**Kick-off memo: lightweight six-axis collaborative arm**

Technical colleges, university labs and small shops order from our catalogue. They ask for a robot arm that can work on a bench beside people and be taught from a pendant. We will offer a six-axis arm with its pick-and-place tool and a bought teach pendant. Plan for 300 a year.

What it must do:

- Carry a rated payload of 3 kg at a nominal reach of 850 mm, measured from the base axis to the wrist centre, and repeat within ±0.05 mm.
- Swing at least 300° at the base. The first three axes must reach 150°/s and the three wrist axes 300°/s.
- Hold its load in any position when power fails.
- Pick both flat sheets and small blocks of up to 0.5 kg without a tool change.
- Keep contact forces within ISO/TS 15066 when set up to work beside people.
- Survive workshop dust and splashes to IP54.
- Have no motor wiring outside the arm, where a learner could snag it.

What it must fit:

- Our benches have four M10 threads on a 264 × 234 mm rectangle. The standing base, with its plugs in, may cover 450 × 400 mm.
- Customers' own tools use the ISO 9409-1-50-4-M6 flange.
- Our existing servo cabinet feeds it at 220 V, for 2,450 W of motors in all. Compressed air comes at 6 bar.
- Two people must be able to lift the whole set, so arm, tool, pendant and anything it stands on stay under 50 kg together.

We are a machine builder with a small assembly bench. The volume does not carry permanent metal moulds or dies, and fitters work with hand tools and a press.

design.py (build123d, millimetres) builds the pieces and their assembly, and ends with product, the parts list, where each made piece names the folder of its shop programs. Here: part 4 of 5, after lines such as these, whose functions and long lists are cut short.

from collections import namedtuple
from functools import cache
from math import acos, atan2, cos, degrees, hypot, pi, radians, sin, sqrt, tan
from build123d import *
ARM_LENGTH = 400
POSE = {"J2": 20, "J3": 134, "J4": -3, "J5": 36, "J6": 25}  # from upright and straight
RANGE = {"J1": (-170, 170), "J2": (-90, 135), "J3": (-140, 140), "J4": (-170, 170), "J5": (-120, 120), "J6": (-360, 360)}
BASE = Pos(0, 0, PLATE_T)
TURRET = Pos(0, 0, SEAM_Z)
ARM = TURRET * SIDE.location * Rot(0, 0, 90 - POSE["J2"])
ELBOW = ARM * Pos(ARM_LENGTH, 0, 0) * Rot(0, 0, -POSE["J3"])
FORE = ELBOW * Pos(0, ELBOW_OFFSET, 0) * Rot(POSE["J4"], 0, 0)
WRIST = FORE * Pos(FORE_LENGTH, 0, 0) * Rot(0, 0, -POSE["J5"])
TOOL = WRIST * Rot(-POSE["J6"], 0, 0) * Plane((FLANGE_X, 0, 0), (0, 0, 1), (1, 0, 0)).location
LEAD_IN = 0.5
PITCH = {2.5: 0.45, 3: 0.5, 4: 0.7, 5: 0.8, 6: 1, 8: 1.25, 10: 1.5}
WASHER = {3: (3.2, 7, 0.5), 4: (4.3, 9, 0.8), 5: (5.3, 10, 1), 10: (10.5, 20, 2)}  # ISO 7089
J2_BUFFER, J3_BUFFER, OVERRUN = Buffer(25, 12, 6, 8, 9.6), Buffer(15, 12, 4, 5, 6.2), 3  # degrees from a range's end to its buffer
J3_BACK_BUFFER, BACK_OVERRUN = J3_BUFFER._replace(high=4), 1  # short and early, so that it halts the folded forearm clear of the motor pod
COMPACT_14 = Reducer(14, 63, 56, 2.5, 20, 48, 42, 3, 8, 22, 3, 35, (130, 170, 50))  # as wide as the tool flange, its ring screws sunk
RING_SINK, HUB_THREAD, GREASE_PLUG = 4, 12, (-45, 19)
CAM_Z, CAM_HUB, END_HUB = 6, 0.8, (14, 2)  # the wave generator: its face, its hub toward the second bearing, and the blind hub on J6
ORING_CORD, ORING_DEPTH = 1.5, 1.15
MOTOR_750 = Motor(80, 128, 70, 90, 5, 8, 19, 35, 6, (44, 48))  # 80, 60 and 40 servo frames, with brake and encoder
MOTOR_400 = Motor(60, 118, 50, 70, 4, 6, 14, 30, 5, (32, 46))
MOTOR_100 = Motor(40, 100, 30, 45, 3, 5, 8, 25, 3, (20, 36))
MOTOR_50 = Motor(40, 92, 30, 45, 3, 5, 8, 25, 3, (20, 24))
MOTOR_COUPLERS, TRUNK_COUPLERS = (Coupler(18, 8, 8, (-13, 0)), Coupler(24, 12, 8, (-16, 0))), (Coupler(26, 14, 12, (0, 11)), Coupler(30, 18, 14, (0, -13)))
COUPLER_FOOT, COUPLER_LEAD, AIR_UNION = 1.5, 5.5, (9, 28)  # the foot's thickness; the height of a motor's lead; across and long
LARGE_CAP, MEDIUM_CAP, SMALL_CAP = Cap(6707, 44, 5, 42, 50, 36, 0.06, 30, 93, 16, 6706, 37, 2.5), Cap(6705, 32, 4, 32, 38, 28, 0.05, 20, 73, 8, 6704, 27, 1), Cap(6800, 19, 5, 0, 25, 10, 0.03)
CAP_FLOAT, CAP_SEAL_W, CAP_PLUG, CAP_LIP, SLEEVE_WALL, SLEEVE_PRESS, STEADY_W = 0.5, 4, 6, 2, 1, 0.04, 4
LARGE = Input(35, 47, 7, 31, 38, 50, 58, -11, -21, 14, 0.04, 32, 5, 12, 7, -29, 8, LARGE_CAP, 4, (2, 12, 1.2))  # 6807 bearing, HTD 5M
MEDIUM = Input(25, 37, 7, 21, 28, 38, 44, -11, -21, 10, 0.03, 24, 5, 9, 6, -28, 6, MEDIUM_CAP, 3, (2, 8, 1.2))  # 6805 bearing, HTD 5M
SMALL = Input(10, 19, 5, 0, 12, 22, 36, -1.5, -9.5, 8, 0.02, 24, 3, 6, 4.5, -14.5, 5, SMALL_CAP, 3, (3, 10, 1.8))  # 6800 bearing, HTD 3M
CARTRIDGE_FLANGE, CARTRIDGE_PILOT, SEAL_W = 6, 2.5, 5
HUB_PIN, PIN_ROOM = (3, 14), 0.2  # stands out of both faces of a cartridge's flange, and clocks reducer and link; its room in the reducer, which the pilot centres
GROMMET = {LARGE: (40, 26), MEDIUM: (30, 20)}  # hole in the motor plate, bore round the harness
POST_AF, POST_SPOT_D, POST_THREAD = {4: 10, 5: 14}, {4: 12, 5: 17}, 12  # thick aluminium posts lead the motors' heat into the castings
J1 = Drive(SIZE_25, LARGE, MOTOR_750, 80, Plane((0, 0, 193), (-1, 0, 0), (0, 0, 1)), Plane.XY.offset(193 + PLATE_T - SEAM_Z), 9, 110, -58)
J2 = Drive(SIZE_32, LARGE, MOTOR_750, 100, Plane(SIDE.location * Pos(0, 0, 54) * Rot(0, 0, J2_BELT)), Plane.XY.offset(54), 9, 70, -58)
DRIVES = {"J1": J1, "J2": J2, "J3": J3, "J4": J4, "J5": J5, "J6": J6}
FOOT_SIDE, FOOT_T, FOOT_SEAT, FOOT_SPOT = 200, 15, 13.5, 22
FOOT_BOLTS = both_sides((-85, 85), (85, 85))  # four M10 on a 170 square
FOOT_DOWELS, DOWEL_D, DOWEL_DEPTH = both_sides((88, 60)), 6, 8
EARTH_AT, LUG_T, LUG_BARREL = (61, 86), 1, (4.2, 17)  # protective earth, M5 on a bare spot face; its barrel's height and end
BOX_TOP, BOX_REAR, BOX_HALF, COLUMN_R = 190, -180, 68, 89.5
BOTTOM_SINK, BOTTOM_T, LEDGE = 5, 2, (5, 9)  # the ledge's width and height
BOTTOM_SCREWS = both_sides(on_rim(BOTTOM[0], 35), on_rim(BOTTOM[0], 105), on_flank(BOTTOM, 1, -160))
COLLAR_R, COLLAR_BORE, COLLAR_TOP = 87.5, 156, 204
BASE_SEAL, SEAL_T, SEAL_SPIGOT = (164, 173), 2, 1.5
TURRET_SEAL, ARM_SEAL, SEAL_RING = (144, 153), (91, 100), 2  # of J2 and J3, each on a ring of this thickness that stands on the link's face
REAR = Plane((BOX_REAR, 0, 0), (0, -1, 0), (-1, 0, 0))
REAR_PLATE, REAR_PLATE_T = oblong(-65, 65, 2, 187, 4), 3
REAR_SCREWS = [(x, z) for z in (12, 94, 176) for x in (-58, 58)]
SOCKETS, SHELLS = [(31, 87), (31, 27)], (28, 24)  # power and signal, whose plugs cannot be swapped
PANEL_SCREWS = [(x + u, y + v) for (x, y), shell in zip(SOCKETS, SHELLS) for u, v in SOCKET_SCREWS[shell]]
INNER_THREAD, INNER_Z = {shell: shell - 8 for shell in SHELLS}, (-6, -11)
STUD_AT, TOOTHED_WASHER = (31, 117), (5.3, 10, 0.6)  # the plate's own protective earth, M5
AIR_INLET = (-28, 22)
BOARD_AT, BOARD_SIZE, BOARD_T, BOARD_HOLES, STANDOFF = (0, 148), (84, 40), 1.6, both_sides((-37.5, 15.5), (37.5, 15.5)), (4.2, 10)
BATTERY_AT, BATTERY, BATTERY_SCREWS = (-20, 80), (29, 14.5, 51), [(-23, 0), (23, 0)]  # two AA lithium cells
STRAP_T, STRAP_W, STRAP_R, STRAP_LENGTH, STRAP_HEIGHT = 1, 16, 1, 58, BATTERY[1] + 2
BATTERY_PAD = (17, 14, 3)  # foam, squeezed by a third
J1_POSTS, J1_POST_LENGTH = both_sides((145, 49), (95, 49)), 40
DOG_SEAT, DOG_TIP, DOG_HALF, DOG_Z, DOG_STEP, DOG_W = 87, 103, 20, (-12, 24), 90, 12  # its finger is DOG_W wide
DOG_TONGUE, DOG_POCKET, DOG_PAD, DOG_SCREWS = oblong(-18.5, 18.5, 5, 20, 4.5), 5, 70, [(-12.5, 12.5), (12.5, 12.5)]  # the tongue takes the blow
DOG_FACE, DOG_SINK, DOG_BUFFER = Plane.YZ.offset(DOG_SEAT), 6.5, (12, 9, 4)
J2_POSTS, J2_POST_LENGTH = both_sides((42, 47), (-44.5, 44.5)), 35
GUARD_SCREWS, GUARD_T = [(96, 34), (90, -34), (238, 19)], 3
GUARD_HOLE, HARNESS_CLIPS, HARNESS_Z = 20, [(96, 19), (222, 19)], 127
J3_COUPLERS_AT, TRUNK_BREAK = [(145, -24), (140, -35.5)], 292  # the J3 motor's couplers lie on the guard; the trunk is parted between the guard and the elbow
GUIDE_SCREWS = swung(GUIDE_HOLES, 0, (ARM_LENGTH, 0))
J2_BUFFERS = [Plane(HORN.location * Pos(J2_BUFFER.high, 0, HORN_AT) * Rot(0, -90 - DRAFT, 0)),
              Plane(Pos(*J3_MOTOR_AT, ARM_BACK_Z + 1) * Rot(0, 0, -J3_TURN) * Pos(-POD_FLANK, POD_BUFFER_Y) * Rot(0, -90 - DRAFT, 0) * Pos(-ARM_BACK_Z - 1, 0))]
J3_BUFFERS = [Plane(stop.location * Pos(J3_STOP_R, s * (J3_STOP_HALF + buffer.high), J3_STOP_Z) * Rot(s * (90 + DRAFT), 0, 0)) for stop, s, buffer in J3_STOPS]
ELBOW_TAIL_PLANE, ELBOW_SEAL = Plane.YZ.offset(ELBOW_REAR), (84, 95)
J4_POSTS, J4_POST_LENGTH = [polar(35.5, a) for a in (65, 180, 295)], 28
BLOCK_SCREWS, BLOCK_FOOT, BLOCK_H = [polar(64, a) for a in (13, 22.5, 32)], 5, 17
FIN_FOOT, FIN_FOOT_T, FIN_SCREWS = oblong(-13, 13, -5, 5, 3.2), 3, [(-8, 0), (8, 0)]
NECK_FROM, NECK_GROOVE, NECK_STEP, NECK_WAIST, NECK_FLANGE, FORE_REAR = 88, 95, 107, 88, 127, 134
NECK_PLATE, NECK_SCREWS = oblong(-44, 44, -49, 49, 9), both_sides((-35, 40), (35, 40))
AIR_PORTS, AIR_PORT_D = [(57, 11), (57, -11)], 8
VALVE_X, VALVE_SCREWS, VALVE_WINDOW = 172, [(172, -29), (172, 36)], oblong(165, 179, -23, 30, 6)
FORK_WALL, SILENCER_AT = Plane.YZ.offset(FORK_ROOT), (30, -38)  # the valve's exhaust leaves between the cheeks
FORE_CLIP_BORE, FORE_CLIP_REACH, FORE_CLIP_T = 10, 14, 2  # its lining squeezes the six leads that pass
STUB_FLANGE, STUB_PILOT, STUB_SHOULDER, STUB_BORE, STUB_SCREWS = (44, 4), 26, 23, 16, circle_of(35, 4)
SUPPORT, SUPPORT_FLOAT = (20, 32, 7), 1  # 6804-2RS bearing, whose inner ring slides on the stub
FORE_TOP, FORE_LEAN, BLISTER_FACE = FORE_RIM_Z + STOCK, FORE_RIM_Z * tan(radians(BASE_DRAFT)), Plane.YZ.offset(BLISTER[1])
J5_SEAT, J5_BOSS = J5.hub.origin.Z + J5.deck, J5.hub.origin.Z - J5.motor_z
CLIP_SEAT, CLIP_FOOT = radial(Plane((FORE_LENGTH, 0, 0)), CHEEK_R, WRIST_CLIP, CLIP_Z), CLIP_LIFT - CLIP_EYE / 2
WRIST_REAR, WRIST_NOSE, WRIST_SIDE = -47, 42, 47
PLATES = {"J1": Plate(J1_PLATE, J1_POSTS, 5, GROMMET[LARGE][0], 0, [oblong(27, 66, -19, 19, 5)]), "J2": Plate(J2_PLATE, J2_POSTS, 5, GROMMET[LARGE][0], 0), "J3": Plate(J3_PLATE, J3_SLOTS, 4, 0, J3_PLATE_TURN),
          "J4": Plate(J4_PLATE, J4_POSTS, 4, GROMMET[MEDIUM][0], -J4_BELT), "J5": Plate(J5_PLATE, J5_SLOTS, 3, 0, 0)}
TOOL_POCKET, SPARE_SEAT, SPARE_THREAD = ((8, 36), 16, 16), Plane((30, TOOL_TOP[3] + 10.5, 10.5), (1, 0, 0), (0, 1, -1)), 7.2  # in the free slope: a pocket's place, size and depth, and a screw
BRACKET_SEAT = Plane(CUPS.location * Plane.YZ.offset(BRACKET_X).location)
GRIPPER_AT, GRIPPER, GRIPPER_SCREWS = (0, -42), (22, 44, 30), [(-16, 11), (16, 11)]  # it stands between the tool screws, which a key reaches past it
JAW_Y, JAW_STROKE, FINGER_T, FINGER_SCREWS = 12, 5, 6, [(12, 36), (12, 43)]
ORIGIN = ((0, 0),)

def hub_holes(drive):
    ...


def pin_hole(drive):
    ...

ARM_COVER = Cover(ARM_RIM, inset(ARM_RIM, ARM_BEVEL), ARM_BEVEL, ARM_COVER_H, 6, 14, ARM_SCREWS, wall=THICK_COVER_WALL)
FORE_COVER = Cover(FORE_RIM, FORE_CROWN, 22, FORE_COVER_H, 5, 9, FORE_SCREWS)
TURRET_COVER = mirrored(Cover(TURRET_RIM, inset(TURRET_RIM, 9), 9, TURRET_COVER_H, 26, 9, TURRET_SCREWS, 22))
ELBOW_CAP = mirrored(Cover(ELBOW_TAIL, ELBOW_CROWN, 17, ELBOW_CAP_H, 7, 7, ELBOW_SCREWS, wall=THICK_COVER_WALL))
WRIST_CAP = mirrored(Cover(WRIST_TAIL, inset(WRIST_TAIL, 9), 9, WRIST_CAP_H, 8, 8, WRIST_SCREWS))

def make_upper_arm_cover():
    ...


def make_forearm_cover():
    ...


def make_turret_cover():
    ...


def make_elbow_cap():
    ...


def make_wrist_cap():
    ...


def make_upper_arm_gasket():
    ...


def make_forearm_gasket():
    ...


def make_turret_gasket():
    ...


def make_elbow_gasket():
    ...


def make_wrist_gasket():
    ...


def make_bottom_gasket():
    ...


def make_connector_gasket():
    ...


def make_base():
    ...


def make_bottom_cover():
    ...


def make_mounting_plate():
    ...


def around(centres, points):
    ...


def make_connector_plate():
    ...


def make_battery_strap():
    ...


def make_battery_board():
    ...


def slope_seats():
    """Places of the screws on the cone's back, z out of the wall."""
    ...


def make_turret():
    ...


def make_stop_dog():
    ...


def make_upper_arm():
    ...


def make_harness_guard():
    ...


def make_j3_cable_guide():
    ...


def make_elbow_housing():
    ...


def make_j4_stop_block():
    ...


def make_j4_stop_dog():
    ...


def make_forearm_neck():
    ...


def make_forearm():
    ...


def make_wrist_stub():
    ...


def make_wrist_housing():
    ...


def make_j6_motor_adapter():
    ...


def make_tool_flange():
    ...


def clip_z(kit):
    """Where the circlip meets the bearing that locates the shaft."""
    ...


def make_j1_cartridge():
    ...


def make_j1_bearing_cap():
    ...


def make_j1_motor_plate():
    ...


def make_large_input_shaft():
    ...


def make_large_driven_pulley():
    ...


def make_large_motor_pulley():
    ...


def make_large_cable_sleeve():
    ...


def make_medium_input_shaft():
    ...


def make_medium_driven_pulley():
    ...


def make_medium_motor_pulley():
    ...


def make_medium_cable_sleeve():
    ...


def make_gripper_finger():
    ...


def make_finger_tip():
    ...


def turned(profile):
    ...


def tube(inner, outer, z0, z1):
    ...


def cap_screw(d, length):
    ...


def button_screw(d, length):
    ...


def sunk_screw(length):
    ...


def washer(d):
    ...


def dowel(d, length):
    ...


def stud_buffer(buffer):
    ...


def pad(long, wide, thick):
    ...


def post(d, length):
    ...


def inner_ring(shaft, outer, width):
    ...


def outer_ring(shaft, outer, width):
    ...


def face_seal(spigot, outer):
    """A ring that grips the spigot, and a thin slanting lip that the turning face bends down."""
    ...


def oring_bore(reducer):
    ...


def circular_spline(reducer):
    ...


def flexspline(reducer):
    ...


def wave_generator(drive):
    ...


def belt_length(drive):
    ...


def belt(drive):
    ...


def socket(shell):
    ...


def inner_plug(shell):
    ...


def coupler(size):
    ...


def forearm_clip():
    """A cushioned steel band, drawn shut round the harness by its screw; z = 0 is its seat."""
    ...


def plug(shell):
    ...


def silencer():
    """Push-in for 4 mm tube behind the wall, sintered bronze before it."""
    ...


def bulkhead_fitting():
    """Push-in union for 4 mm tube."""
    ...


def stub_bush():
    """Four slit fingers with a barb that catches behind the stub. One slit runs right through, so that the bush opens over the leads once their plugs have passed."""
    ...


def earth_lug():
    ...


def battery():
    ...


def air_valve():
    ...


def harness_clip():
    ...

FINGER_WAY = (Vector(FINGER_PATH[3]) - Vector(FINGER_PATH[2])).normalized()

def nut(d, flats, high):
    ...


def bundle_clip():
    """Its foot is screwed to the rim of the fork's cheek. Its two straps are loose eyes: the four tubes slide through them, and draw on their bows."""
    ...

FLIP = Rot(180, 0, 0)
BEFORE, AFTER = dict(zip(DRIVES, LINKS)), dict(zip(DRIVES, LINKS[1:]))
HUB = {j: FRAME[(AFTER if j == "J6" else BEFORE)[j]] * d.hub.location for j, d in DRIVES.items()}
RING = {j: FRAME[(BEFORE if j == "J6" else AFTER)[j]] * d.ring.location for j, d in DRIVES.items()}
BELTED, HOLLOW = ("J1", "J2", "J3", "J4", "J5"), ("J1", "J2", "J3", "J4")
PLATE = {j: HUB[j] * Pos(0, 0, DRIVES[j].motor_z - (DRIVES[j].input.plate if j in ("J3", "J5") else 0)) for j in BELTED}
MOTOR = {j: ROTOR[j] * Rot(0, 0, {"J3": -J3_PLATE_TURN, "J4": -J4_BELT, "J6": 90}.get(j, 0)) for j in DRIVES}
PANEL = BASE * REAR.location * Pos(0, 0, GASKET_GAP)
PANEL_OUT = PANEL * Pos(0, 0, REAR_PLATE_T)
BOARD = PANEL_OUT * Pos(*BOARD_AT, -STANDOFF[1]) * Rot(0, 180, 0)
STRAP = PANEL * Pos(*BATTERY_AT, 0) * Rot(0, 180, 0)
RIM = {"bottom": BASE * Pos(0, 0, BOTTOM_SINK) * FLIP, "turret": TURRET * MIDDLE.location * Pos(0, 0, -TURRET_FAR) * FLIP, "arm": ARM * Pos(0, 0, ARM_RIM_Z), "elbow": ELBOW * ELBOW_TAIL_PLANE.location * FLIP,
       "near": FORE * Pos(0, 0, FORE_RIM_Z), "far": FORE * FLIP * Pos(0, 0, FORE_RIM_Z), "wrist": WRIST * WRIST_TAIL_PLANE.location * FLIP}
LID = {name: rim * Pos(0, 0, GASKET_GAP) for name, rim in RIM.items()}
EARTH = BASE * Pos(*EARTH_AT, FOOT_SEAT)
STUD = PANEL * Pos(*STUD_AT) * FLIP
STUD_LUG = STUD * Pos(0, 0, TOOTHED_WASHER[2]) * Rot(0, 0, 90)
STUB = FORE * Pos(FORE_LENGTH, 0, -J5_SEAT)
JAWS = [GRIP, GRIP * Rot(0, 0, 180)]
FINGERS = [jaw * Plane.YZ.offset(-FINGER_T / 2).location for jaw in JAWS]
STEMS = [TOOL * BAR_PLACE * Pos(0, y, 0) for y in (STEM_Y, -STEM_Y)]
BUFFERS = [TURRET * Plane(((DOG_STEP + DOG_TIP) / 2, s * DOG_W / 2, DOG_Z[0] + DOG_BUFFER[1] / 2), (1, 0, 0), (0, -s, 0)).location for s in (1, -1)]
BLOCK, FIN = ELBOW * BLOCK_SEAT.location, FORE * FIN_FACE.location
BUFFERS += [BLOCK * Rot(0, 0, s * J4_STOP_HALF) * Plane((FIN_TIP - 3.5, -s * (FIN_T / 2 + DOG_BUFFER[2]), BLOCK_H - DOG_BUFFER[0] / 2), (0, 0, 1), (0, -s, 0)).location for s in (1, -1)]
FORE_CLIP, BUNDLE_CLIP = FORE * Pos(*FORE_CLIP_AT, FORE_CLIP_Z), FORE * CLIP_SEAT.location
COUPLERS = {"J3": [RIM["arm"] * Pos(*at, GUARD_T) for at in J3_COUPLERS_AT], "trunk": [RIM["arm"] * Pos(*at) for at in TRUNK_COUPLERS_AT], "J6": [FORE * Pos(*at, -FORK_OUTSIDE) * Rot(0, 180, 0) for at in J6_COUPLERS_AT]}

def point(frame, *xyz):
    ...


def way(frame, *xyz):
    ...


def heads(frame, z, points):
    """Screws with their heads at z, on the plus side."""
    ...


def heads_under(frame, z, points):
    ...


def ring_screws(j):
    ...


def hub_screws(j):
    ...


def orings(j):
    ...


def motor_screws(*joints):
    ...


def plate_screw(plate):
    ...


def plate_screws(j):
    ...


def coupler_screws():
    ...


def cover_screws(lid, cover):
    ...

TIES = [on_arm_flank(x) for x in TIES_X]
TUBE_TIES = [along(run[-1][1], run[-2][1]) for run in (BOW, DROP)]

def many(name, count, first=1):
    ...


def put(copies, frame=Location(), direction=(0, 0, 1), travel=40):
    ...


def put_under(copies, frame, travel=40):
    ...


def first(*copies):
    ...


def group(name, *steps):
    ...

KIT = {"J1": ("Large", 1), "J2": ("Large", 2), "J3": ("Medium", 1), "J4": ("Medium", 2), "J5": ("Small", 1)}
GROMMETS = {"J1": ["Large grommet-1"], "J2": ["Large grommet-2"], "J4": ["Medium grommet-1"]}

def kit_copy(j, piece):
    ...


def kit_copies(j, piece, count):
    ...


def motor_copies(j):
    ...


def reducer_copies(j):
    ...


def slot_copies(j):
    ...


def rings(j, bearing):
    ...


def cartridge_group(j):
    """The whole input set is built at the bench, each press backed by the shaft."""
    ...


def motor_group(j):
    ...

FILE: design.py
def reducer_steps(j):
    """Bearing cap, reducer and input set go into the link that the joint moves."""
    return [group(f"{j} cap", first(f"{j} bearing cap-1"), put_under(kit_copy(j, "cap seal"), RING[j], 15), put_under(kit_copy(j, "cable sleeve"), RING[j], 30),
                  put(kit_copy(j, "edge bush"), RING[j], travel=10)), put_under(f"@{j} cap", RING[j], 60),
            group(f"{j} reducer", first(*reducer_copies(j)[:2]), put_under(f"{j} O-ring-1", RING[j], 10), put(f"{j} O-ring-2", RING[j], travel=10)), put_under(f"@{j} reducer", RING[j], 100),
            put_under(many(f"{j} ring screw", 12), RING[j], 60), cartridge_group(j), put_under(f"@{j} cartridge", RING[j], 90)]


def motor_steps(j, travel):
    """Behind a plate on posts the belt is hung on first, and the motor's pulley enters its loop; the others are slipped on last, with the motor slid in."""
    motor = [motor_group(j), put_under(f"@{j} motor", HUB[j], travel), put_under(slot_copies(j), HUB[j], travel)]
    belt_step = [{"put": [f"{j} belt-1"], "in_place": "wound"}]  # an endless belt, laid over its pulleys
    return belt_step + motor + [put_under(GROMMETS[j], HUB[j], travel)] if j in GROMMETS else motor + belt_step


def joint_steps(j, link, travel):
    return [put(f"@{link}", HUB[j], travel=80), put_under(many(f"{j} hub screw", 12), HUB[j], travel)]


def cover_steps(lid, gasket, cover, screws):
    return [put(gasket, RIM[lid], travel=60), put(cover, RIM[lid], travel=60), put(screws, RIM[lid], travel=60)]


def assembly_order():
    wrist = group(
        "wrist", first("Wrist housing-1"),
        put_under("J6 motor adapter-1", RING["J6"]), put_under(reducer_copies("J6"), RING["J6"]), put_under(many("J6 ring screw", 8), RING["J6"]),
        put_under(motor_copies("J6"), MOTOR["J6"], 120), put_under(many("J6 motor screw", 4), MOTOR["J6"], 100), put("J6 end screw-1", TOOL), put("Tool flange-1", TOOL), put(many("J6 hub screw", 8), TOOL),
        put_under("J5 bearing cap-1", RING["J5"]), put_under(reducer_copies("J5")[:2], RING["J5"]), put_under(many("J5 ring screw", 8), RING["J5"]), put_under(["Support bearing inner ring-1", "Support bearing outer ring-1"], WRIST, 20),
        *cover_steps("wrist", "Wrist gasket-1", "Wrist cap-1", many("Wrist cap screw", 4)))
    neck = group("neck", first("Forearm neck-1"), *reducer_steps("J4"), put("J4 stop dog-1", FIN, travel=15), put(many("J4 dog screw", 2), FIN, travel=25))
    block = group("J4 stop", first("J4 stop block-1"), *[put_under(f"Stop buffer-{k + 1}", BUFFERS[k], 10) for k in (2, 3)])
    forearm = group(
        "forearm", first("Forearm-1"), put("Silencer-1", FORE, (1, 0, 0), 15), neck, put("@neck", FORE, (-1, 0, 0), 30), put(many("Neck screw", 4), FORE, (-1, 0, 0), 60), wrist, put("@wrist", FORE, (1, 0, 0), 130),
        cartridge_group("J5"), put_under("@J5 cartridge", HUB["J5"]), put_under(many("J5 hub screw", 8), HUB["J5"]), put_under("Wrist stub-1", FORE), put_under(many("Stub screw", 4), FORE), put_under("Stub bush-1", FORE),
        *motor_steps("J5", 130), put("Air valve-1", FORE), put(many("Valve screw", 2), FORE), put(many("Air fitting", 2, 2), FORE, (1, 0, 0), 15),
        put_under(["Encoder coupler-2", "Power coupler-2"], FORE, 15), put_under(many("Coupler screw", 2, 5), FORE, 15))
    elbow = group(
        "elbow", first("Elbow housing-1"), put_under(many("J4 post", 3), HUB["J4"], 150), put(many("J4 post screw", 3), HUB["J4"]), put("J4 seal-1", HUB["J4"], travel=10), *reducer_steps("J3"),
        block, put("@J4 stop", BLOCK, travel=20), put(many("J4 block screw", 3), BLOCK, travel=20), forearm, *joint_steps("J4", "forearm", 150), *motor_steps("J4", 150))
    buffers = [put(f"{name} buffer-{k}", ARM * plane.location, travel=10) for name, planes in (("Shoulder", J2_BUFFERS), ("Short arm", J3_BUFFERS[:1]), ("Arm", J3_BUFFERS[1:])) for k, plane in enumerate(planes, 1)]
    arm = group("upper arm", first("Upper arm-1"), *buffers, put("J3 seal-1", HUB["J3"], travel=10), *reducer_steps("J2"), elbow, *joint_steps("J3", "elbow", 50), *motor_steps("J3", 170),
                put("Harness guard-1", ARM), put(many("Guard screw", 3), ARM), put("J3 cable guide-1", ARM), put(many("Harness clip", 3), ARM), put(many("Clip screw", 2) + many("Guide screw", 3), ARM),
                put(["Encoder coupler-1", "Power coupler-1", "Trunk signal coupler-1", "Trunk power coupler-1"], ARM), put(many("Coupler screw", 4), ARM))
    turret = group(
        "turret", first("Turret-1"), put_under(many("J2 post", 4), HUB["J2"], 140), put(many("J2 post screw", 4), HUB["J2"]), put("J2 seal-1", HUB["J2"], travel=10), *reducer_steps("J1"),
        put("Stop dog-1", TURRET, (1, 0, 0)), put(many("Dog screw", 2), TURRET, (1, 0, 0)), *[put_under(f"Stop buffer-{k + 1}", BUFFERS[k], 10) for k in (0, 1)],
        *[put(f"Slope screw-{k}", TURRET * plane.location, travel=15) for k, plane in enumerate(slope_seats(), 1)])
    panel = group(
        "connector panel", first("Connector plate-1"), put(many("Board standoff", 4), PANEL, travel=15), put(["Power socket-1", "Signal socket-1"], PANEL), put(many("Socket screw", 8), PANEL), put("Air fitting-1", PANEL), put_under("Inlet nut-1", PANEL),
        put("Earth stud-1", PANEL, travel=15), *[put(copy, STUD, travel=15) for copy in ("Earth washer-1", "Earth lug-2", "Earth nut-1")],
        put("Battery board-1", BOARD), put(many("Board screw", 4), BOARD), put("Battery pack-1", STRAP), group("strap", first("Battery strap-1"), put_under("Battery pad-1", STRAP)), put("@strap", STRAP), put(many("Strap screw", 2), STRAP),
        put_under(["Inner power plug-1", "Inner signal plug-1"], PANEL, 20))
    robot = group(
        "robot", first("Base-1"), put_under(many("J1 post", 4), HUB["J1"], 200), put(many("J1 post screw", 4)), put("J1 seal-1", travel=10), turret, *joint_steps("J1", "turret", 200), *motor_steps("J1", 200),
        arm, *joint_steps("J2", "upper arm", 150), *motor_steps("J2", 160), put("Air union-1", ARM), put_under("Forearm clip-1", FORE, 80), put_under("Forearm clip screw-1", FORE, 80),
        *cover_steps("turret", "Turret gasket-1", "Turret cover-1", many("Turret cover screw", 6)), *cover_steps("arm", "Upper arm gasket-1", "Upper arm cover-1", many("Upper arm cover screw", 14)),
        *cover_steps("elbow", "Elbow gasket-1", "Elbow cap-1", many("Elbow cap screw", 5)),
        *[step for k, lid in enumerate(("near", "far")) for step in cover_steps(lid, f"Forearm gasket-{k + 1}", f"Forearm cover-{k + 1}", many("Forearm cover screw", 7, 7 * k + 1))],
        *cover_steps("bottom", "Bottom gasket-1", "Bottom cover-1", many("Bottom cover screw", 6)), put("Connector gasket-1", PANEL), panel, put("@connector panel", PANEL), put(many("Connector plate screw", 6), PANEL))
    gripper = group("gripper", first("Gripper body-1", *many("Gripper jaw", 2)), *[step for k in (0, 1) for step in (
        put_under(f"Gripper finger-{k + 1}", FINGERS[k], 20), put_under(many("Finger screw", 2, 2 * k + 1), FINGERS[k], 20), put(f"Finger tip-{k + 1}", FINGERS[k], travel=20), put_under(f"Knee screw-{k + 1}", FINGERS[k], 20),
        put(f"Finger cap-{k + 1}", FINGERS[k], tuple(FINGER_WAY), 20))])
    cups = group("cup bar", first("Cup bracket-1"), put("Cup bar-1", STEMS[0]), put(many("Bar screw", 2), STEMS[0]), put_under(many("Suction stem", 2), STEMS[0], 50), put(many("Stem nut", 2), STEMS[0]), put(many("Suction cup", 2), STEMS[0], travel=15))
    tool = group("tool", first("Tool adapter-1"), put_under("Flange pin-1", TOOL, 15), put("Spare screw-1", TOOL * SPARE_SEAT.location, travel=15), gripper, put("@gripper", TOOL), put(many("Gripper screw", 2), TOOL),
                 cups, put("@cup bar", TOOL * BRACKET_SEAT.location), put(many("Bracket screw", 4), TOOL * BRACKET_SEAT.location, travel=14))
    foot = [{"put": [f"Foot {piece}-{k}" for k in (1 + side, 3 + side)], "path": [[0, 0, 40], [0, 150 - 300 * side, 0]]} for piece in ("washer", "bolt") for side in (0, 1)]
    return [first("Mounting plate-1"), put(many("Foot dowel", 2)), robot, put("@robot", travel=30), *foot, *[{"put": [copy], "path": [[0, 0, 20], [0, 150, 0]]} for copy in ("Earth lug-1", "Earth screw-1")], put(["Power plug-1", "Signal plug-1"], PANEL),
            tool, put("@tool", TOOL), put(many("Tool screw", 4), TOOL),
            put("Bundle clip-1", BUNDLE_CLIP), put("Bundle clip screw-1", BUNDLE_CLIP), *[put(f"Cable tie-{k}", tie, travel=5) for k, tie in enumerate(TUBE_TIES, 1)],
            put("Tube clip-1", TIES[1]), put("Ejector clip-1", TIES[0]), put("Vacuum ejector-1", TIES[0]), put("Air filter-1", ARM), put("Y fitting-1", FORE), put(PENDANT_COPIES, direction=(0, -1, 0.3), travel=100)]


PENDANT_COPIES = ["Pendant case-1", "Pendant screen-1", "Pendant side keys-1", "Pendant side keys-2", "Pendant keypad-1", "Pendant enable key-1", "Pendant knob-1", "Pendant stop button-1"]

# ================================================================ pieces, bodies and ratings
WHITE, BLUE = "#e6e7e3 paint", "#8aaee0 paint"
CAST, WROUGHT, SHAFT_STEEL = "aluminium A356", "aluminium 6061-T6", "alloy steel 42CrMo4"  # the foundry treats the castings to T6, and the steel bar comes tempered

MADE = {
    (CAST, WHITE): ["Base", "Turret", "Turret cover", "Upper arm", "Elbow housing", "Elbow cap", "Forearm", "Wrist housing", "Wrist cap"],
    (CAST, BLUE): ["Upper arm cover", "Forearm cover"],
    (WROUGHT, WHITE): ["Forearm neck", "J6 motor adapter", "Connector plate"],
    (WROUGHT, "aluminium"): [*[f"{j} {p}" for j in BELTED for p in ("cartridge", "bearing cap", "motor plate")], *[f"{k} {p} pulley" for k in ("Large", "Medium", "Small") for p in ("driven", "motor")],
                             "Bottom cover", "Harness guard", "Tool adapter", "Cup bracket", "Cup bar", "Gripper finger", "Finger tip"],
    ("aluminium 7075-T6", "aluminium"): ["Tool flange"],
    (SHAFT_STEEL, "steel"): ["Large input shaft", "Medium input shaft", "Small input shaft", "Wrist stub"],
    ("steel C45", WHITE): ["Stop dog"],
    ("mild steel S235", "zinc steel"): ["Mounting plate"],
    ("stainless steel 304", "stainless steel"): ["Battery strap"],
    ("aluminium 6063-T6", "aluminium"): ["Large cable sleeve", "Medium cable sleeve"],
    ("rubber NBR", "grey rubber"): ["Bottom gasket", "Connector gasket", "Turret gasket", "Upper arm gasket", "Elbow gasket", "Forearm gasket", "Wrist gasket"],
    ("FR4", "green plastic"): ["Battery board"],
    (SHAFT_STEEL, WHITE): ["J4 stop block", "J4 stop dog"],
    ("acetal (POM)", "black plastic"): ["J3 cable guide"],
}
# Cap screws are 12.9, the bright ones 8.8. Those of the reducers, motors, posts, stops, couplers and connector plate also take thread lock, which seals their through holes
STANDARD = {
    "ISO4762 M3x22": ["J5 ring screw"], "ISO4762 M2.5x25": ["J6 ring screw"],
    "ISO4762 M3x6": ["Socket screw"], "ISO4762 M3x8": ["Guard screw"], "ISO4762 M3x10": ["J5 motor screw", "Valve screw", "Guide screw"],
    "ISO4762 M3x12": ["Upper arm cover screw", "Elbow cap screw", "Forearm cover screw", "Wrist cap screw", "J6 motor screw", "Bracket screw", "Bar screw", "Finger screw"],
    "ISO4762 M3x20": ["J3 hub screw", "J4 hub screw", "J6 hub screw"], "ISO4762 M3x25": ["J3 ring screw", "J4 ring screw"], "ISO4762 M3x30": ["Turret cover screw"],
    "ISO4762 M4x10": ["Forearm clip screw"], "ISO4762 M4x12": ["J3 motor screw", "J4 motor screw", "Gripper screw", "Knee screw"], "ISO4762 M4x16": ["J4 post screw"], "ISO4762 M4x25": ["J1 hub screw"], "ISO4762 M4x30": ["J1 ring screw"],
    "ISO4762 M5x16": ["J1 motor screw", "J2 motor screw", "J2 post screw", "Neck screw"], "ISO4762 M5x12": ["Earth screw", "J4 block screw"], "ISO4762 M6x25": ["Dog screw"], "ISO4762 M5x25": ["J2 hub screw"], "ISO4762 M5x35": ["J2 ring screw"],
    "ISO4762 M6x20": ["Tool screw"], "ISO4762 M10x25": ["Foot bolt"], "ISO7380 M3x4": ["Strap screw"], "ISO7380 M3x5": ["Clip screw"], "ISO7380 M3x6": ["Coupler screw"], "ISO7380 M3x8": ["Board screw", "Bottom cover screw", "J6 end screw"], "ISO7380 M4x6": ["Spare screw"], "ISO7380 M4x12": ["Connector plate screw"], "ISO7380 M5x16": ["J1 post screw"],
    "ISO10642 M3x6": ["Slope screw"], "ISO10642 M3x8": ["Stub screw", "J4 dog screw", "Bundle clip screw"], "ISO10642 M3x16": ["J5 hub screw"], "ISO4026 M4x8": ["Large set screw, thread lock"], "ISO4026 M3x6": ["Medium set screw, thread lock", "Small set screw, thread lock"],
    "ISO7089 M10": ["Foot washer"], "STUD M5x12": ["Earth stud"], "ISO4032 M5": ["Earth nut"], "ISO2338 3x14": [f"{j} hub pin" for j in HOLLOW],
    "ISO2338 6x16": ["Foot dowel"], "ISO2338 6x12": ["Flange pin"], "ISO4035 M8x1": ["Stem nut", "Inlet nut"], "STANDOFF M3x10": ["Board standoff"],
    "BEARING 6805": ["Medium bearing inner ring", "Medium bearing outer ring"], "BEARING 6800": [f"Small {which} {ring} ring" for which in ("bearing", "cap bearing") for ring in ("inner", "outer")],
    **{f"ORING {oring_bore(DRIVES[j].reducer)}x{ORING_CORD}": [f"{j} O-ring"] for j in HOLLOW},
}
BRIGHT = ["Neck screw", "Bracket screw", "Bar screw", "Knee screw", "Spare screw", "Stem nut"]
MOTOR_DATA = {750: (MOTOR_750, 2.39, 3.2, 2150, 550), 400: (MOTOR_400, 1.27, 1.5, 1050, 300), 100: (MOTOR_100, 0.32, 0.32, 470, 90), 50: (MOTOR_50, 0.16, 0.32, 400, 60)}  # N m, brake N m, grams
RATING = {"J1": (82, 160, 225), "J2": (165, 230, 180), "J3": (52, 100, 225), "J4": (21, 40, 360), "J5": (10, 28, 360), "J6": (5.4, 15, 600)}  # rated and peak N m, degrees a second


def threads(d, points, z0, z1, male=False, pitch=None):
    return [{"male": male, "d": d, "pitch": pitch or PITCH[d], "from": [x, y, z0], "to": [x, y, z1]} for x, y in points]


def unit(name, material, finish, grams, **more):
    return {"bought": name, "material": material, "finish": finish, "grams": grams, **more}


def piece_list():
    pieces = {name: {"folder": name.lower().replace(" ", "_"), "material": material, "finish": finish} for (material, finish), names in MADE.items() for name in names}
    pieces |= {name: {"bought": standard} | ({"finish": "zinc steel"} if name in BRIGHT else {}) for standard, names in STANDARD.items() for name in names}
    for j, drive in DRIVES.items():
        reducer = drive.reducer
        name = f"strain wave reducer size {reducer.size}, {drive.ratio}:1, {'compact' if reducer is COMPACT_14 else 'hollow'} unit with crossed roller bearing" + ", cam bored H6" * (j in BELTED)
        for copy, grams in zip(reducer_copies(j), reducer.grams):
            pieces[copy[:-2]] = unit(name, "steel", "blackened steel", grams)
        pieces[f"{j} circular spline"]["threads"] = threads(reducer.hub_screw, hub_holes(drive), 0, HUB_THREAD)
    for watts, (motor, torque, brake, case, rotor) in MOTOR_DATA.items():
        name = f"AC servo motor {watts} W 220 V, {motor.frame} frame, {torque} N m, 6000 rpm, with 24 V brake {brake} N m and 23-bit absolute encoder"
        if motor is MOTOR_50:  # its face closes the J6 reducer's grease room
            name += ", oil seal on the shaft"
        pieces |= {f"Servo motor {watts} W": unit(name, "aluminium", "#2a2c30 paint", case), f"Servo rotor {watts} W": unit(name, "steel", "steel", rotor)}
    pieces["Servo rotor 50 W"]["threads"] = threads(3, ORIGIN, MOTOR_50.shaft_length, MOTOR_50.shaft_length - 8)
    for j in BELTED:
        kit, (d, length) = DRIVES[j].input, plate_screw(PLATES[j])
        pieces[f"{j} plate screw"] = unit(f"socket cap screw M{d}x{length} with captive washer, DIN 6900", "steel", "blackened steel", round(d**3 / 27, 1), threads=threads(d, ORIGIN, -WASHER[d][2], -length, True))
        pieces[f"{j} belt"] = unit(f"timing belt HTD {belt_length(DRIVES[j])}-{kit.pitch}M-{kit.belt}, {kit.pitch} mm pitch", "rubber", "black rubber", round(belt_length(DRIVES[j]) * kit.belt * kit.pitch / 1200))
    for size, kit in (("Large", LARGE), ("Medium", MEDIUM), ("Small", SMALL)):
        cap, (wide, long, _) = kit.cap, kit.key
        pieces[f"{size} circlip"] = unit(f"bore circlip without lugs, type SB {kit.outer}", "spring steel", "blackened steel", round(kit.outer**2 / 600, 1), flexible=True)
        pieces[f"{size} key"] = unit(f"parallel key DIN 6885 A {wide}x{wide}x{long}", "steel", "steel", round(wide * wide * long / 130, 1))
        pieces[f"{size} lip seal"] = unit(f"lip seal {kit.collar}x{kit.seal}x{SEAL_W} NBR", "rubber NBR", "black rubber", 6 if cap.sleeve else 2)
        if cap.sleeve:
            pieces[f"{size} cap seal"] = unit(f"lip seal {kit.shaft}x{cap.seal}x{CAP_SEAL_W} NBR", "rubber NBR", "black rubber", round(cap.seal / 12))
            steady = f"ball bearing {cap.steady}-ZZ {cap.sleeve}x{cap.steady_outer}x{STEADY_W}"
            pieces |= {f"{size} steady bearing {ring} ring": unit(steady, "steel", "steel", round(cap.sleeve * share, 1)) for ring, share in (("inner", 0.1), ("outer", 0.18))}
            pieces[f"{size} steady circlip"] = unit(f"bore circlip without lugs, type SB {cap.steady_outer}", "spring steel", "blackened steel", round(cap.steady_outer**2 / 600, 1), flexible=True)
            pieces[f"{size} edge bush"] = unit(f"split tube-end cable bush for a {cap.sleeve - 2 * SLEEVE_WALL} bore, NBR", "rubber NBR", "black rubber", round(cap.sleeve / 40, 1))
            pieces[f"{size} grommet"] = unit("split cable grommet for a {} hole, {} bore, NBR".format(*GROMMET[kit]), "rubber NBR", "black rubber", 4)
    for name, number, sizes, grams in (("Large", 6807, (LARGE.shaft, LARGE.outer, LARGE.width), (9, 19)), ("Large cap", LARGE_CAP.bearing, (LARGE.shaft, LARGE_CAP.outer, LARGE_CAP.width), (5, 10)),
                                       ("Medium cap", MEDIUM_CAP.bearing, (MEDIUM.shaft, MEDIUM_CAP.outer, MEDIUM_CAP.width), (2.5, 4.5)), ("Support", 6804, SUPPORT, (6, 12))):
        pieces |= {f"{name} bearing {ring} ring": unit("ball bearing {}-2RS {}x{}x{}".format(number, *sizes), "steel", "steel", g) for ring, g in zip(("inner", "outer"), grams)}
    for j, d, length in (("J1", 5, J1_POST_LENGTH), ("J2", 5, J2_POST_LENGTH), ("J4", 4, J4_POST_LENGTH)):
        pieces[f"{j} post"] = unit(f"hexagon spacer M{d}x{length}, {POST_AF[d]} across flats, aluminium, tapped both ends", "aluminium", "aluminium", round(length * POST_AF[d] ** 2 / 460),
                                   threads=threads(d, ORIGIN, 0, POST_THREAD) + threads(d, ORIGIN, length, length - POST_THREAD))
    for name, shell, pins in zip(("Power", "Signal"), SHELLS, ("23-pin 250 V 16 A", "37-pin 60 V 3 A, shielded")):
        inner, (step, end) = INNER_THREAD[shell], INNER_Z
        pieces[f"{name} socket"] = unit(f"round feed-through flange socket, shell {shell}, {pins}, keyed", "zinc", "chrome", 2 * shell + 7, threads=threads(shell, ORIGIN, 3, 16, True, 1.5) + threads(inner, ORIGIN, step, end, True, 1))
        pieces[f"Inner {name.lower()} plug"] = unit(f"round angled cable plug M{inner}x1, {pins}, keyed", "PA6", "black plastic", inner, threads=threads(inner, ORIGIN, step - 0.5, end, False, 1))
        pieces[f"{name} plug"] = unit(f"round cable plug, shell {shell}, {pins}, keyed", "zinc", "chrome", 3 * shell + 1, threads=threads(shell, ORIGIN, 6.5, 16, False, 1.5))
    gripper, pendant = "parallel gripper, pneumatic twin cylinder, bore 12, double acting, stroke 10", "teach pendant, 7 inch touch screen, with two-channel stop button and enabling switch"
    return pieces | {
        "Stop buffer": unit("buffer pad {}x{}x{}, polyurethane 95 Shore A".format(*DOG_BUFFER), "TPU", "light grey rubber", 0.5),
        **{f"{name} buffer": unit("stop buffer {}x{} with stud M{}x{}, polyurethane 90 Shore A".format(*buffer), "TPU", "light grey rubber", grams, threads=threads(buffer.stud, ORIGIN, 0, -buffer.length, True))
           for name, buffer, grams in (("Shoulder", J2_BUFFER, 13), ("Arm", J3_BUFFER, 4), ("Short arm", J3_BACK_BUFFER, 2.5))},
        **{f"{name} coupler": unit(f"in-line plug and socket, keyed and latched, {pins}, on a screw foot", "PA6", finish, grams) for name, pins, finish, grams in (
            ("Power", "6-pin 250 V 5 A, sockets on the live side", "black plastic", 3), ("Encoder", "8-pin 50 V 1 A, shielded, pins on the live side", "grey plastic", 2),
            ("Trunk power", "20-pin 250 V 5 A, sockets on the live side", "black plastic", 9), ("Trunk signal", "24-pin 50 V 1 A, shielded, pins on the live side", "grey plastic", 6))},
        "Cable tie": unit("cable tie 2.5x100, nylon", "PA6", "black plastic", 0.2, flexible=True),
        "Air union": unit("push-in straight union for 4 mm tube", "plastic", "black plastic", 3), "Forearm clip": unit(f"rubber-lined steel P-clip {FORE_CLIP_BORE} mm for M4, DIN 3016", "steel", "zinc steel", 6),
        "Silencer": unit("push-in bulkhead silencer M8x1 for 4 mm tube, sintered bronze", "brass", "brass", 5, threads=threads(AIR_PORT_D, ORIGIN, 0, -9, True, 1)),
        "Bundle clip": unit("screw-on tie mount with two cable ties, nylon", "PA6", "white plastic", 1, flexible=True),
        "J2 seal": unit("axial lip seal 143x153x2.4 NBR, greased", "rubber NBR", "black rubber", 2.7), "J3 seal": unit("axial lip seal 90x100x2.4 NBR, greased", "rubber NBR", "black rubber", 1.7),
        "J1 seal": unit("axial lip seal 163x173x2.4 NBR, greased", "rubber NBR", "black rubber", 3), "J4 seal": unit("axial lip seal 83x95x2.4 NBR, greased", "rubber NBR", "black rubber", 2),
        "Battery pack": unit("lithium encoder battery pack 3.6 V 5.2 Ah, two ER14505 cells, fused, not rechargeable", "plastic", "#6a3fa0 plastic", 40),
        "Earth washer": unit("serrated lock washer DIN 6798 A 5.3", "spring steel", "zinc steel", 0.3), "Earth lug": unit("ring cable lug M5, 4 mm2, tinned copper", "copper", "nickel", 2),
        "Battery pad": unit("self-adhesive foam pad 17x14x3, EPDM", "foam", "black rubber", 0.2),
        "Air fitting": unit("push-in bulkhead union M8x1 for 4 mm tube", "brass", "nickel", 8, threads=threads(AIR_PORT_D, ORIGIN, 0, -9, True, 1)),
        "Stub bush": unit("split snap-in cable bush 14x16x20, nylon", "PA6", "black plastic", 1), "Air valve": unit("5/2 solenoid valve with spring return, 24 V 1 W, 4 mm push-in ports, piped exhaust", "aluminium", "grey plastic", 55), "Harness clip": unit("cable clip 24x16, nylon", "PA6", "black plastic", 2),
        "Gripper body": unit(gripper, "aluminium", "aluminium", 95), "Gripper jaw": unit(gripper, "steel", "steel", 12, threads=[{"male": False, "d": 3, "pitch": 0.5, "from": [-FINGER_T / 2, y, z], "to": [FINGER_T / 2, y, z]} for y, z in FINGER_SCREWS]),
        "Finger cap": unit("rubber grip cap for 6x8 bar", "rubber", "black rubber", 2), "Suction cup": unit("suction cup 24 mm, flat, NBR", "rubber NBR", "black rubber", 3),
        "Suction stem": unit("spring-loaded suction cup holder M8x1, 4 mm push-in", "brass", "nickel", 24, threads=threads(8, ORIGIN, 0, 16, True, 1)),
        "Vacuum ejector": unit("in-line vacuum ejector for 6 mm tube", "plastic", "light grey plastic", 12), "Air filter": unit("in-line vacuum filter for 6 mm tube", "plastic", "light grey plastic", 14),
        "Y fitting": unit("push-in Y fitting 6 to 2 x 4", "plastic", "black plastic", 8), **{f"{name} clip": unit(f"self-adhesive tube clip {d} mm, nylon", "PA6", "black plastic", 0.8, flexible=True) for name, d in (("Ejector", 10), ("Tube", 6))},
        "Pendant case": unit(pendant, "ABS", "#26272b plastic", 1000), "Pendant screen": unit(pendant, "glass", "#8f9bab plastic", 120), "Pendant side keys": unit(pendant, "plastic", "#d9d64a plastic", 4),
        "Pendant keypad": unit(pendant, "plastic", "#b9bcbd plastic", 10), "Pendant enable key": unit(pendant, "plastic", "#4f9a5a plastic", 1), "Pendant knob": unit(pendant, "plastic", "white plastic", 10),
        "Pendant stop button": unit(pendant, "plastic", "#b5201c plastic", 30)}


def body_list():
    count = lambda **named: [copy for name, n in named.items() for copy in many(name.replace("_", " "), n)]
    bodies = {
        "base": [],
        "turret": count(Turret=1, Turret_gasket=1, Turret_cover=1, Turret_cover_screw=6, Stop_dog=1, Dog_screw=2, Stop_buffer=2, Slope_screw=2, J2_post=4, J2_post_screw=4, J2_seal=1),
        "upper arm": count(Upper_arm=1, Upper_arm_gasket=1, Upper_arm_cover=1, Upper_arm_cover_screw=14, Harness_guard=1, Guard_screw=3, Shoulder_buffer=2, Arm_buffer=1, Short_arm_buffer=1, Harness_clip=3, Clip_screw=2, J3_cable_guide=1, Guide_screw=3,
                           Encoder_coupler=1, Power_coupler=1, Trunk_signal_coupler=1, Trunk_power_coupler=1, Coupler_screw=4, Air_union=1, Vacuum_ejector=1, Ejector_clip=1, Tube_clip=1, J3_seal=1),
        # the filter and the Y fitting hang in their tubes, which draw them round with the elbow
        "elbow": count(Elbow_housing=1, Elbow_gasket=1, Elbow_cap=1, Elbow_cap_screw=5, J4_post=3, J4_post_screw=3, J4_seal=1, J4_stop_block=1, J4_block_screw=3, Air_filter=1, Y_fitting=1) + many("Stop buffer", 2, 3),
        "forearm": count(Forearm_neck=1, J4_stop_dog=1, J4_dog_screw=2, Neck_screw=4, Forearm=1, Forearm_gasket=2, Forearm_cover=2, Forearm_cover_screw=14, Wrist_stub=1, Stub_bush=1, Stub_screw=4, Support_bearing_inner_ring=1, Air_valve=1, Valve_screw=2,
                         Silencer=1, Forearm_clip=1, Forearm_clip_screw=1, Bundle_clip=1, Bundle_clip_screw=1, Cable_tie=1) + many("Air fitting", 2, 2) + ["Encoder coupler-2", "Power coupler-2", *many("Coupler screw", 2, 5)],
        "wrist": count(Wrist_housing=1, Wrist_gasket=1, Wrist_cap=1, Wrist_cap_screw=4, Support_bearing_outer_ring=1, J6_motor_adapter=1) + ["Cable tie-2"],
        "flange": count(Tool_flange=1, Flange_pin=1, Tool_adapter=1, Spare_screw=1, Tool_screw=4, Gripper_body=1, Gripper_screw=2, Cup_bracket=1, Bracket_screw=4, Cup_bar=1, Bar_screw=2, Suction_stem=2, Stem_nut=2, Suction_cup=2),
        **{f"jaw {k}": [f"Gripper jaw-{k}", f"Gripper finger-{k}", f"Finger tip-{k}", f"Knee screw-{k}", f"Finger cap-{k}", *many("Finger screw", 2, 2 * k - 1)] for k in (1, 2)}}
    for j, drive in DRIVES.items():
        (hub, ring, cam), (motor, rotor), n = reducer_copies(j), motor_copies(j), drive.reducer.count
        with_hub, with_ring = (AFTER[j], BEFORE[j]) if j == "J6" else (BEFORE[j], AFTER[j])
        bodies[with_hub] += [hub, *many(f"{j} hub screw", n)]
        bodies[with_ring] += [ring, *many(f"{j} ring screw", n)]
        bodies[BEFORE[j]] += [motor, *many(f"{j} motor screw", 4)]
        if j == "J6":
            bodies["J6 rotor"] = [rotor, cam, "J6 end screw-1"]
            continue
        (inner, outer), (far_inner, far_outer) = rings(j, "bearing"), rings(j, "cap bearing")
        bodies[with_hub] += [f"{j} cartridge-1", f"{j} motor plate-1", f"{j} belt-1", kit_copy(j, "circlip"), kit_copy(j, "lip seal"), outer, *slot_copies(j)]
        bodies[with_ring] += [f"{j} bearing cap-1", far_outer]
        bodies[f"{j} input"] = [kit_copy(j, "input shaft"), cam, kit_copy(j, "key"), kit_copy(j, "driven pulley"), kit_copies(j, "set screw, thread lock", 2)[0], inner, far_inner]
        bodies[f"{j} rotor"] = [rotor, kit_copy(j, "motor pulley"), kit_copies(j, "set screw, thread lock", 2)[1]]
        if j in HOLLOW:
            bodies[with_hub] += [f"{j} hub pin-1", f"{j} O-ring-1", *GROMMETS.get(j, [])]
            bodies[with_ring] += [kit_copy(j, "cable sleeve"), kit_copy(j, "edge bush"), kit_copy(j, "cap seal"), f"{j} O-ring-2", rings(j, "steady bearing")[0]]
            bodies[f"{j} input"] += [rings(j, "steady bearing")[1], kit_copy(j, "steady circlip")]
    return bodies


def join_list():
    joins = [["Foot dowel-1", "Mounting plate-1", "press"], ["Foot dowel-2", "Mounting plate-1", "press"], ["Flange pin-1", "Tool adapter-1", "press"], ["Earth stud-1", "Connector plate-1", "press"],
             ["Support bearing outer ring-1", "Wrist housing-1", "press"], ["J1 seal-1", "Base-1", "press"], ["J2 seal-1", "Turret-1", "press"], ["J3 seal-1", "Upper arm-1", "press"], ["J4 seal-1", "Elbow housing-1", "press"],
             ["Stub bush-1", "Wrist stub-1", "snap"], ["Battery pad-1", "Battery strap-1", "glue"],
             ["Ejector clip-1", "Upper arm-1", "glue"], ["Tube clip-1", "Upper arm-1", "glue"], ["Ejector clip-1", "Vacuum ejector-1", "clamp"],
             *[[copy, "Connector plate-1", "press"] for copy in many("Board standoff", 4)]]
    for k in (1, 2):
        joins += [[f"Stop buffer-{k}", "Stop dog-1", "glue"], [f"Stop buffer-{k + 2}", "J4 stop block-1", "glue"], [f"Finger cap-{k}", f"Finger tip-{k}", "press"], [f"Suction cup-{k}", f"Suction stem-{k}", "press"]]
    for j, link in zip(BELTED, ("Turret-1", "Upper arm-1", "Elbow housing-1", "Forearm neck-1", "Wrist housing-1")):
        (inner, outer), cartridge, cap = rings(j, "bearing"), f"{j} cartridge-1", f"{j} bearing cap-1"
        joins += [[copy, kit_copy(j, "input shaft"), "press"] for copy in (f"{j} wave generator-1", inner, rings(j, "cap bearing")[0])]
        joins += [[outer, cartridge, "press"], [kit_copy(j, "lip seal"), cartridge, "press"], [cap, link, "press"], *[[copy, f"{j} motor plate-1", "press"] for copy in GROMMETS.get(j, [])]]
        if j in HOLLOW:
            joins += [[f"{j} hub pin-1", cartridge, "press"], [kit_copy(j, "cap seal"), cap, "press"], [kit_copy(j, "cable sleeve"), cap, "press"],
                      *[[kit_copy(j, "edge bush"), copy, "press"] for copy in (cap, kit_copy(j, "cable sleeve"))], [rings(j, "steady bearing")[1], kit_copy(j, "driven pulley"), "press"]]
    return joins


def press_bands():
    """Bands of the faces that hold by their press alone: cam seats, the caps' plugs and sockets, and the sleeves' heads."""
    band = lambda d, z, size: {"at": [0, d / 2, z], "size": size}
    bands = {}
    for j in BELTED:
        kit, cap, shoulder, size = DRIVES[j].input, DRIVES[j].input.cap, DRIVES[j].reducer.length, KIT[j][0]
        bands[f"{size} input shaft"] = [band(kit.shaft + kit.cam_press, CAM_Z + kit.cam / 2, "h5")]
        bands[f"{j} bearing cap"] = [band(cap.plug + cap.press, shoulder + CAP_LIP, "h6")]
        if j in HOLLOW:
            bands[f"{j} bearing cap"] += [band(cap.sleeve, shoulder + CAP_LIP, "H7")]
            bands[f"{size} cable sleeve"] = [band(cap.sleeve + SLEEVE_PRESS, -cap.head / 2, "h6")]
    return {piece: {"features": features} for piece, features in bands.items()}


JOINT = dict(zip(DRIVES, ("base swing", "shoulder", "elbow", "forearm roll", "wrist bend", "flange roll")))
SENSE = {"J1": 1, "J2": -1, "J3": 1, "J4": 1, "J5": 1, "J6": 1}


def joint_list():
    hinge = lambda name, on_body, moves, frame, sense: {"name": name, "type": "hinge", "on": on_body, "moves": moves, "at": list(frame.position), "axis": list(way(frame, 0, 0, sense))}
    joints, couples = [], []
    for j, drive in DRIVES.items():
        joints.append(hinge(JOINT[j], BEFORE[j], AFTER[j], HUB[j], SENSE[j]) | {"range": [end - POSE.get(j, 0) for end in RANGE[j]]})
        hub, ring, cam = reducer_copies(j)
        if j == "J6":
            joints.append(hinge("J6 rotor", "wrist", "J6 rotor", HUB[j], SENSE[j]))
            couples.append({"follows": "J6 rotor", "drive": JOINT[j], "ratio": drive.ratio + 1, "between": [cam, hub], "unit": True})
            continue
        joints += [hinge(f"{j} input", BEFORE[j], f"{j} input", HUB[j] * Pos(0, 0, clip_z(drive.input) + drive.input.width / 2), SENSE[j]), hinge(f"{j} rotor", BEFORE[j], f"{j} rotor", HUB[j] * Pos(drive.centres, 0, drive.motor_z), SENSE[j])]
        couples += [{"follows": f"{j} input", "drive": JOINT[j], "ratio": -drive.ratio, "between": [cam, ring], "unit": True},
                    {"follows": f"{j} rotor", "drive": f"{j} input", "between": [kit_copy(j, "motor pulley"), kit_copy(j, "driven pulley")], "belt": f"{j} belt-1"}]
    for k, jaw in enumerate(JAWS, 1):
        joints.append({"name": f"jaw {k}", "type": "slide", "on": "flange", "moves": f"jaw {k}", "at": list(point(jaw, 0, JAW_Y, GRIPPER[2] - 4)), "axis": list(way(jaw, 0, -1, 0)), "range": [0, JAW_STROKE]})
    return joints, couples


if __name__ == "__main__":
    large_shaft, large_driven, large_driver, large_sleeve = make_large_input_shaft(), make_large_driven_pulley(), make_large_motor_pulley(), make_large_cable_sleeve()
    medium_shaft, medium_driven, medium_driver, medium_sleeve = make_medium_input_shaft(), make_medium_driven_pulley(), make_medium_motor_pulley(), make_medium_cable_sleeve()
    forearm_cover, forearm_gasket, finger, finger_tip = make_forearm_cover(), make_forearm_gasket(), make_gripper_finger(), make_finger_tip()
    standoff = tube(3, STANDOFF[0], 0, STANDOFF[1])
    assembly = Compound(children=[
        Location() * make_mounting_plate(),  # Mounting plate-1
        BASE * make_base(),  # Base-1
        *[p * dowel(DOWEL_D, 16) for p in heads(BASE, -DOWEL_DEPTH, FOOT_DOWELS)],  # Foot dowel
        *[p * washer(10) for p in heads(BASE, FOOT_SEAT, FOOT_BOLTS)],  # Foot washer
        *[p * cap_screw(10, 25) for p in heads(BASE, FOOT_SEAT + WASHER[10][2], FOOT_BOLTS)],  # Foot bolt
        EARTH * earth_lug(),  # Earth lug-1
        EARTH * Pos(0, 0, LUG_T) * cap_screw(5, 12),  # Earth screw-1
        RIM["bottom"] * make_bottom_gasket(),  # Bottom gasket-1
        LID["bottom"] * make_bottom_cover(),  # Bottom cover-1
        *[p * button_screw(3, 8) for p in heads(LID["bottom"], BOTTOM_T, BOTTOM_SCREWS)],  # Bottom cover screw
        BASE * Pos(0, 0, COLLAR_TOP) * face_seal(*BASE_SEAL),  # J1 seal-1
        BASE * REAR.location * make_connector_gasket(),  # Connector gasket-1
        PANEL * make_connector_plate(),  # Connector plate-1
        *[p * button_screw(4, 12) for p in heads(PANEL_OUT, 0, REAR_SCREWS)],  # Connector plate screw
        PANEL_OUT * Pos(*SOCKETS[0]) * socket(SHELLS[0]),  # Power socket-1
        PANEL_OUT * Pos(*SOCKETS[1]) * socket(SHELLS[1]),  # Signal socket-1
        PANEL_OUT * Pos(*SOCKETS[0]) * plug(SHELLS[0]),  # Power plug-1
        PANEL_OUT * Pos(*SOCKETS[1]) * plug(SHELLS[1]),  # Signal plug-1
        PANEL_OUT * Pos(*SOCKETS[0]) * inner_plug(SHELLS[0]),  # Inner power plug-1
        PANEL_OUT * Pos(*SOCKETS[1]) * inner_plug(SHELLS[1]),  # Inner signal plug-1
        *[p * cap_screw(3, 6) for p in heads(PANEL_OUT, 3, PANEL_SCREWS)],  # Socket screw
        STUD * Pos(0, 0, -REAR_PLATE_T) * turned([(0, 0), (5, 0), (5, 11.4), (3.8, 12), (0, 12)]),  # Earth stud-1
        STUD * tube(*TOOTHED_WASHER[:2], 0, TOOTHED_WASHER[2]),  # Earth washer-1
        STUD_LUG * earth_lug(),  # Earth lug-2
        STUD_LUG * Pos(0, 0, LUG_T) * nut(5, 8, 4.7),  # Earth nut-1
        *[p * bulkhead_fitting() for p in heads(PANEL_OUT, 0, [AIR_INLET]) + heads(FORE * BLISTER_FACE.location, 0, AIR_PORTS)],  # Air fitting
        PANEL * Pos(*AIR_INLET) * FLIP * nut(8, 13, 4),  # Inlet nut-1
        *[p * standoff for p in heads_under(PANEL_OUT, 0, around([BOARD_AT], BOARD_HOLES))],  # Board standoff
        BOARD * make_battery_board(),  # Battery board-1
        *[p * button_screw(3, 8) for p in heads(BOARD, BOARD_T, BOARD_HOLES)],  # Board screw
        STRAP * battery(),  # Battery pack-1
        STRAP * make_battery_strap(),  # Battery strap-1
        STRAP * Pos(0, 0, STRAP_HEIGHT) * pad(*BATTERY_PAD),  # Battery pad-1
        *[p * button_screw(3, 4) for p in heads(STRAP, STRAP_T, BATTERY_SCREWS)],  # Strap screw
        *[p * post(5, J1_POST_LENGTH) for p in heads(PLATE["J1"], LARGE.plate, J1_POSTS)],  # J1 post
        *[p * button_screw(5, 16) for p in heads(BASE, BOX_TOP - LEAD_IN, [(-x, y) for x, y in J1_POSTS])],  # J1 post screw
        TURRET * make_turret(),  # Turret-1
        RIM["turret"] * make_turret_gasket(),  # Turret gasket-1
        LID["turret"] * make_turret_cover(),  # Turret cover-1
        *cover_screws("turret", TURRET_COVER),  # Turret cover screw
        TURRET * make_stop_dog(),  # Stop dog-1
        *[p * cap_screw(6, 25) for p in heads(TURRET * DOG_FACE.location, DOG_TIP - DOG_SEAT - DOG_SINK, DOG_SCREWS)],  # Dog screw
        *[p * pad(*DOG_BUFFER) for p in BUFFERS],  # Stop buffer
        *[TURRET * plane.location * sunk_screw(6) for plane in slope_seats()],  # Slope screw
        *[p * post(5, J2_POST_LENGTH) for p in heads(PLATE["J2"], LARGE.plate, J2_POSTS)],  # J2 post
        *[p * cap_screw(5, 16) for p in heads(HUB["J2"], -CARTRIDGE_FLANGE, J2_POSTS)],  # J2 post screw
        HUB["J2"] * Pos(0, 0, -CARTRIDGE_FLANGE) * face_seal(*TURRET_SEAL),  # J2 seal-1
        ARM * make_upper_arm(),  # Upper arm-1
        *[ARM * plane.location * stud_buffer(J2_BUFFER) for plane in J2_BUFFERS],  # Shoulder buffer
        ARM * J3_BUFFERS[0].location * stud_buffer(J3_BACK_BUFFER),  # Short arm buffer-1
        ARM * J3_BUFFERS[1].location * stud_buffer(J3_BUFFER),  # Arm buffer-1
        RIM["arm"] * make_upper_arm_gasket(),  # Upper arm gasket-1
        LID["arm"] * make_upper_arm_cover(),  # Upper arm cover-1
        *cover_screws("arm", ARM_COVER),  # Upper arm cover screw
        RIM["arm"] * make_harness_guard(),  # Harness guard-1
        *[p * cap_screw(3, 8) for p in heads(RIM["arm"], GUARD_T, GUARD_SCREWS)],  # Guard screw
        *[p * harness_clip() for p in heads(RIM["arm"], GUARD_T, [(x, 0) for x, _ in HARNESS_CLIPS + GUIDE_SCREWS[:1]])],  # Harness clip
        *[p * button_screw(3, 5) for p in heads(RIM["arm"], GUARD_T + 2, HARNESS_CLIPS)],  # Clip screw
        RIM["arm"] * Pos(ARM_LENGTH, 0) * make_j3_cable_guide(),  # J3 cable guide-1
        *[p * cap_screw(3, 10) for p in heads(RIM["arm"], GUARD_T + 2, GUIDE_SCREWS[:1]) + heads(RIM["arm"], GUARD_T, GUIDE_SCREWS[1:])],  # Guide screw
        *[COUPLERS[j][0] * coupler(MOTOR_COUPLERS[0]) for j in ("J3", "J6")],  # Encoder coupler
        *[COUPLERS[j][1] * coupler(MOTOR_COUPLERS[1]) for j in ("J3", "J6")],  # Power coupler
        COUPLERS["trunk"][0] * coupler(TRUNK_COUPLERS[0]),  # Trunk signal coupler-1
        COUPLERS["trunk"][1] * coupler(TRUNK_COUPLERS[1]),  # Trunk power coupler-1
        *coupler_screws(),  # Coupler screw
        HUB["J3"] * Pos(0, 0, -CARTRIDGE_FLANGE) * face_seal(*ARM_SEAL),  # J3 seal-1
        ARM * Pos(TRUNK_BREAK, 0, HARNESS_Z) * Rot(0, 90, 0) * tube(4.1, AIR_UNION[0], -AIR_UNION[1] / 2, AIR_UNION[1] / 2),  # Air union-1
        ELBOW * make_elbow_housing(),  # Elbow housing-1
        BLOCK * make_j4_stop_block(),  # J4 stop block-1
        *[p * cap_screw(5, 12) for p in heads(BLOCK, BLOCK_FOOT, BLOCK_SCREWS)],  # J4 block screw
        RIM["elbow"] * make_elbow_gasket(),  # Elbow gasket-1
        LID["elbow"] * make_elbow_cap(),  # Elbow cap-1
        *cover_screws("elbow", ELBOW_CAP),  # Elbow cap screw

        HUB["J4"] * Pos(0, 0, -CARTRIDGE_FLANGE - SEAL_T) * face_seal(*ELBOW_SEAL),  # J4 seal-1
        *[p * post(4, J4_POST_LENGTH) for p in heads(PLATE["J4"], MEDIUM.plate, J4_POSTS)],  # J4 post
        *[p * cap_screw(4, 16) for p in heads(HUB["J4"], -CARTRIDGE_FLANGE, J4_POSTS)],  # J4 post screw
        FORE * make_forearm_neck(),  # Forearm neck-1
        FIN * make_j4_stop_dog(),  # J4 stop dog-1
        *[p * sunk_screw(8) for p in heads(FIN, FIN_FOOT_T, FIN_SCREWS)],  # J4 dog screw
        *[p * cap_screw(5, 16) for p in heads_under(FORE * Plane.YZ.location, NECK_FLANGE, NECK_SCREWS)],  # Neck screw
        FORE * make_forearm(),  # Forearm-1
        *[RIM[side] * forearm_gasket for side in ("near", "far")],  # Forearm gasket
        *[LID[side] * forearm_cover for side in ("near", "far")],  # Forearm cover
        *(cover_screws("near", FORE_COVER) + cover_screws("far", FORE_COVER)),  # Forearm cover screw
        FORE * Pos(0, 0, J5_BOSS) * air_valve(),  # Air valve-1
        FORE * FORK_WALL.location * Pos(*SILENCER_AT) * silencer(),  # Silencer-1
        FORE_CLIP * forearm_clip(),  # Forearm clip-1
        FORE_CLIP * Pos(0, 0, -FORE_CLIP_T) * FLIP * cap_screw(4, 10),  # Forearm clip screw-1
        BUNDLE_CLIP * bundle_clip(),  # Bundle clip-1
        BUNDLE_CLIP * Pos(0, 0, CLIP_FOOT) * sunk_screw(8),  # Bundle clip screw-1
        *[p * cap_screw(3, 10) for p in heads(FORE, J5_BOSS + 4, VALVE_SCREWS)],  # Valve screw
        STUB * make_wrist_stub(),  # Wrist stub-1
        STUB * stub_bush(),  # Stub bush-1
        *[p * sunk_screw(8) for p in heads_under(STUB, -STUB_FLANGE[1], STUB_SCREWS)],  # Stub screw
        WRIST * Pos(0, 0, -WRIST_SIDE) * inner_ring(*SUPPORT),  # Support bearing inner ring-1
        WRIST * Pos(0, 0, -WRIST_SIDE) * outer_ring(*SUPPORT),  # Support bearing outer ring-1
        WRIST * make_wrist_housing(),  # Wrist housing-1
        RIM["wrist"] * make_wrist_gasket(),  # Wrist gasket-1
        LID["wrist"] * make_wrist_cap(),  # Wrist cap-1
        *cover_screws("wrist", WRIST_CAP),  # Wrist cap screw
        RING["J6"] * make_j6_motor_adapter(),  # J6 motor adapter-1
        TOOL * make_tool_flange(),  # Tool flange-1
        HUB["J1"] * circular_spline(J1.reducer),  # J1 circular spline-1
        RING["J1"] * flexspline(J1.reducer),  # J1 flexspline-1
        HUB["J1"] * wave_generator(J1),  # J1 wave generator-1
        *ring_screws("J1"),  # J1 ring screw
        *hub_screws("J1"),  # J1 hub screw
        *motor_screws("J1"),  # J1 motor screw
        HUB["J1"] * make_j1_cartridge(),  # J1 cartridge-1
        RING["J1"] * make_j1_bearing_cap(),  # J1 bearing cap-1
        PLATE["J1"] * make_j1_motor_plate(),  # J1 motor plate-1
        *plate_screws("J1"),  # J1 plate screw
        HUB["J1"] * belt(J1),  # J1 belt-1
        *orings("J1"),  # J1 O-ring
        HUB["J1"] * Pos(*pin_hole(J1)[0], 4 - HUB_PIN[1]) * dowel(*HUB_PIN),  # J1 hub pin-1
        HUB["J2"] * circular_spline(J2.reducer),  # J2 circular spline-1
        RING["J2"] * flexspline(J2.reducer),  # J2 flexspline-1
        HUB["J2"] * wave_generator(J2),  # J2 wave generator-1
        *ring_screws("J2"),  # J2 ring screw
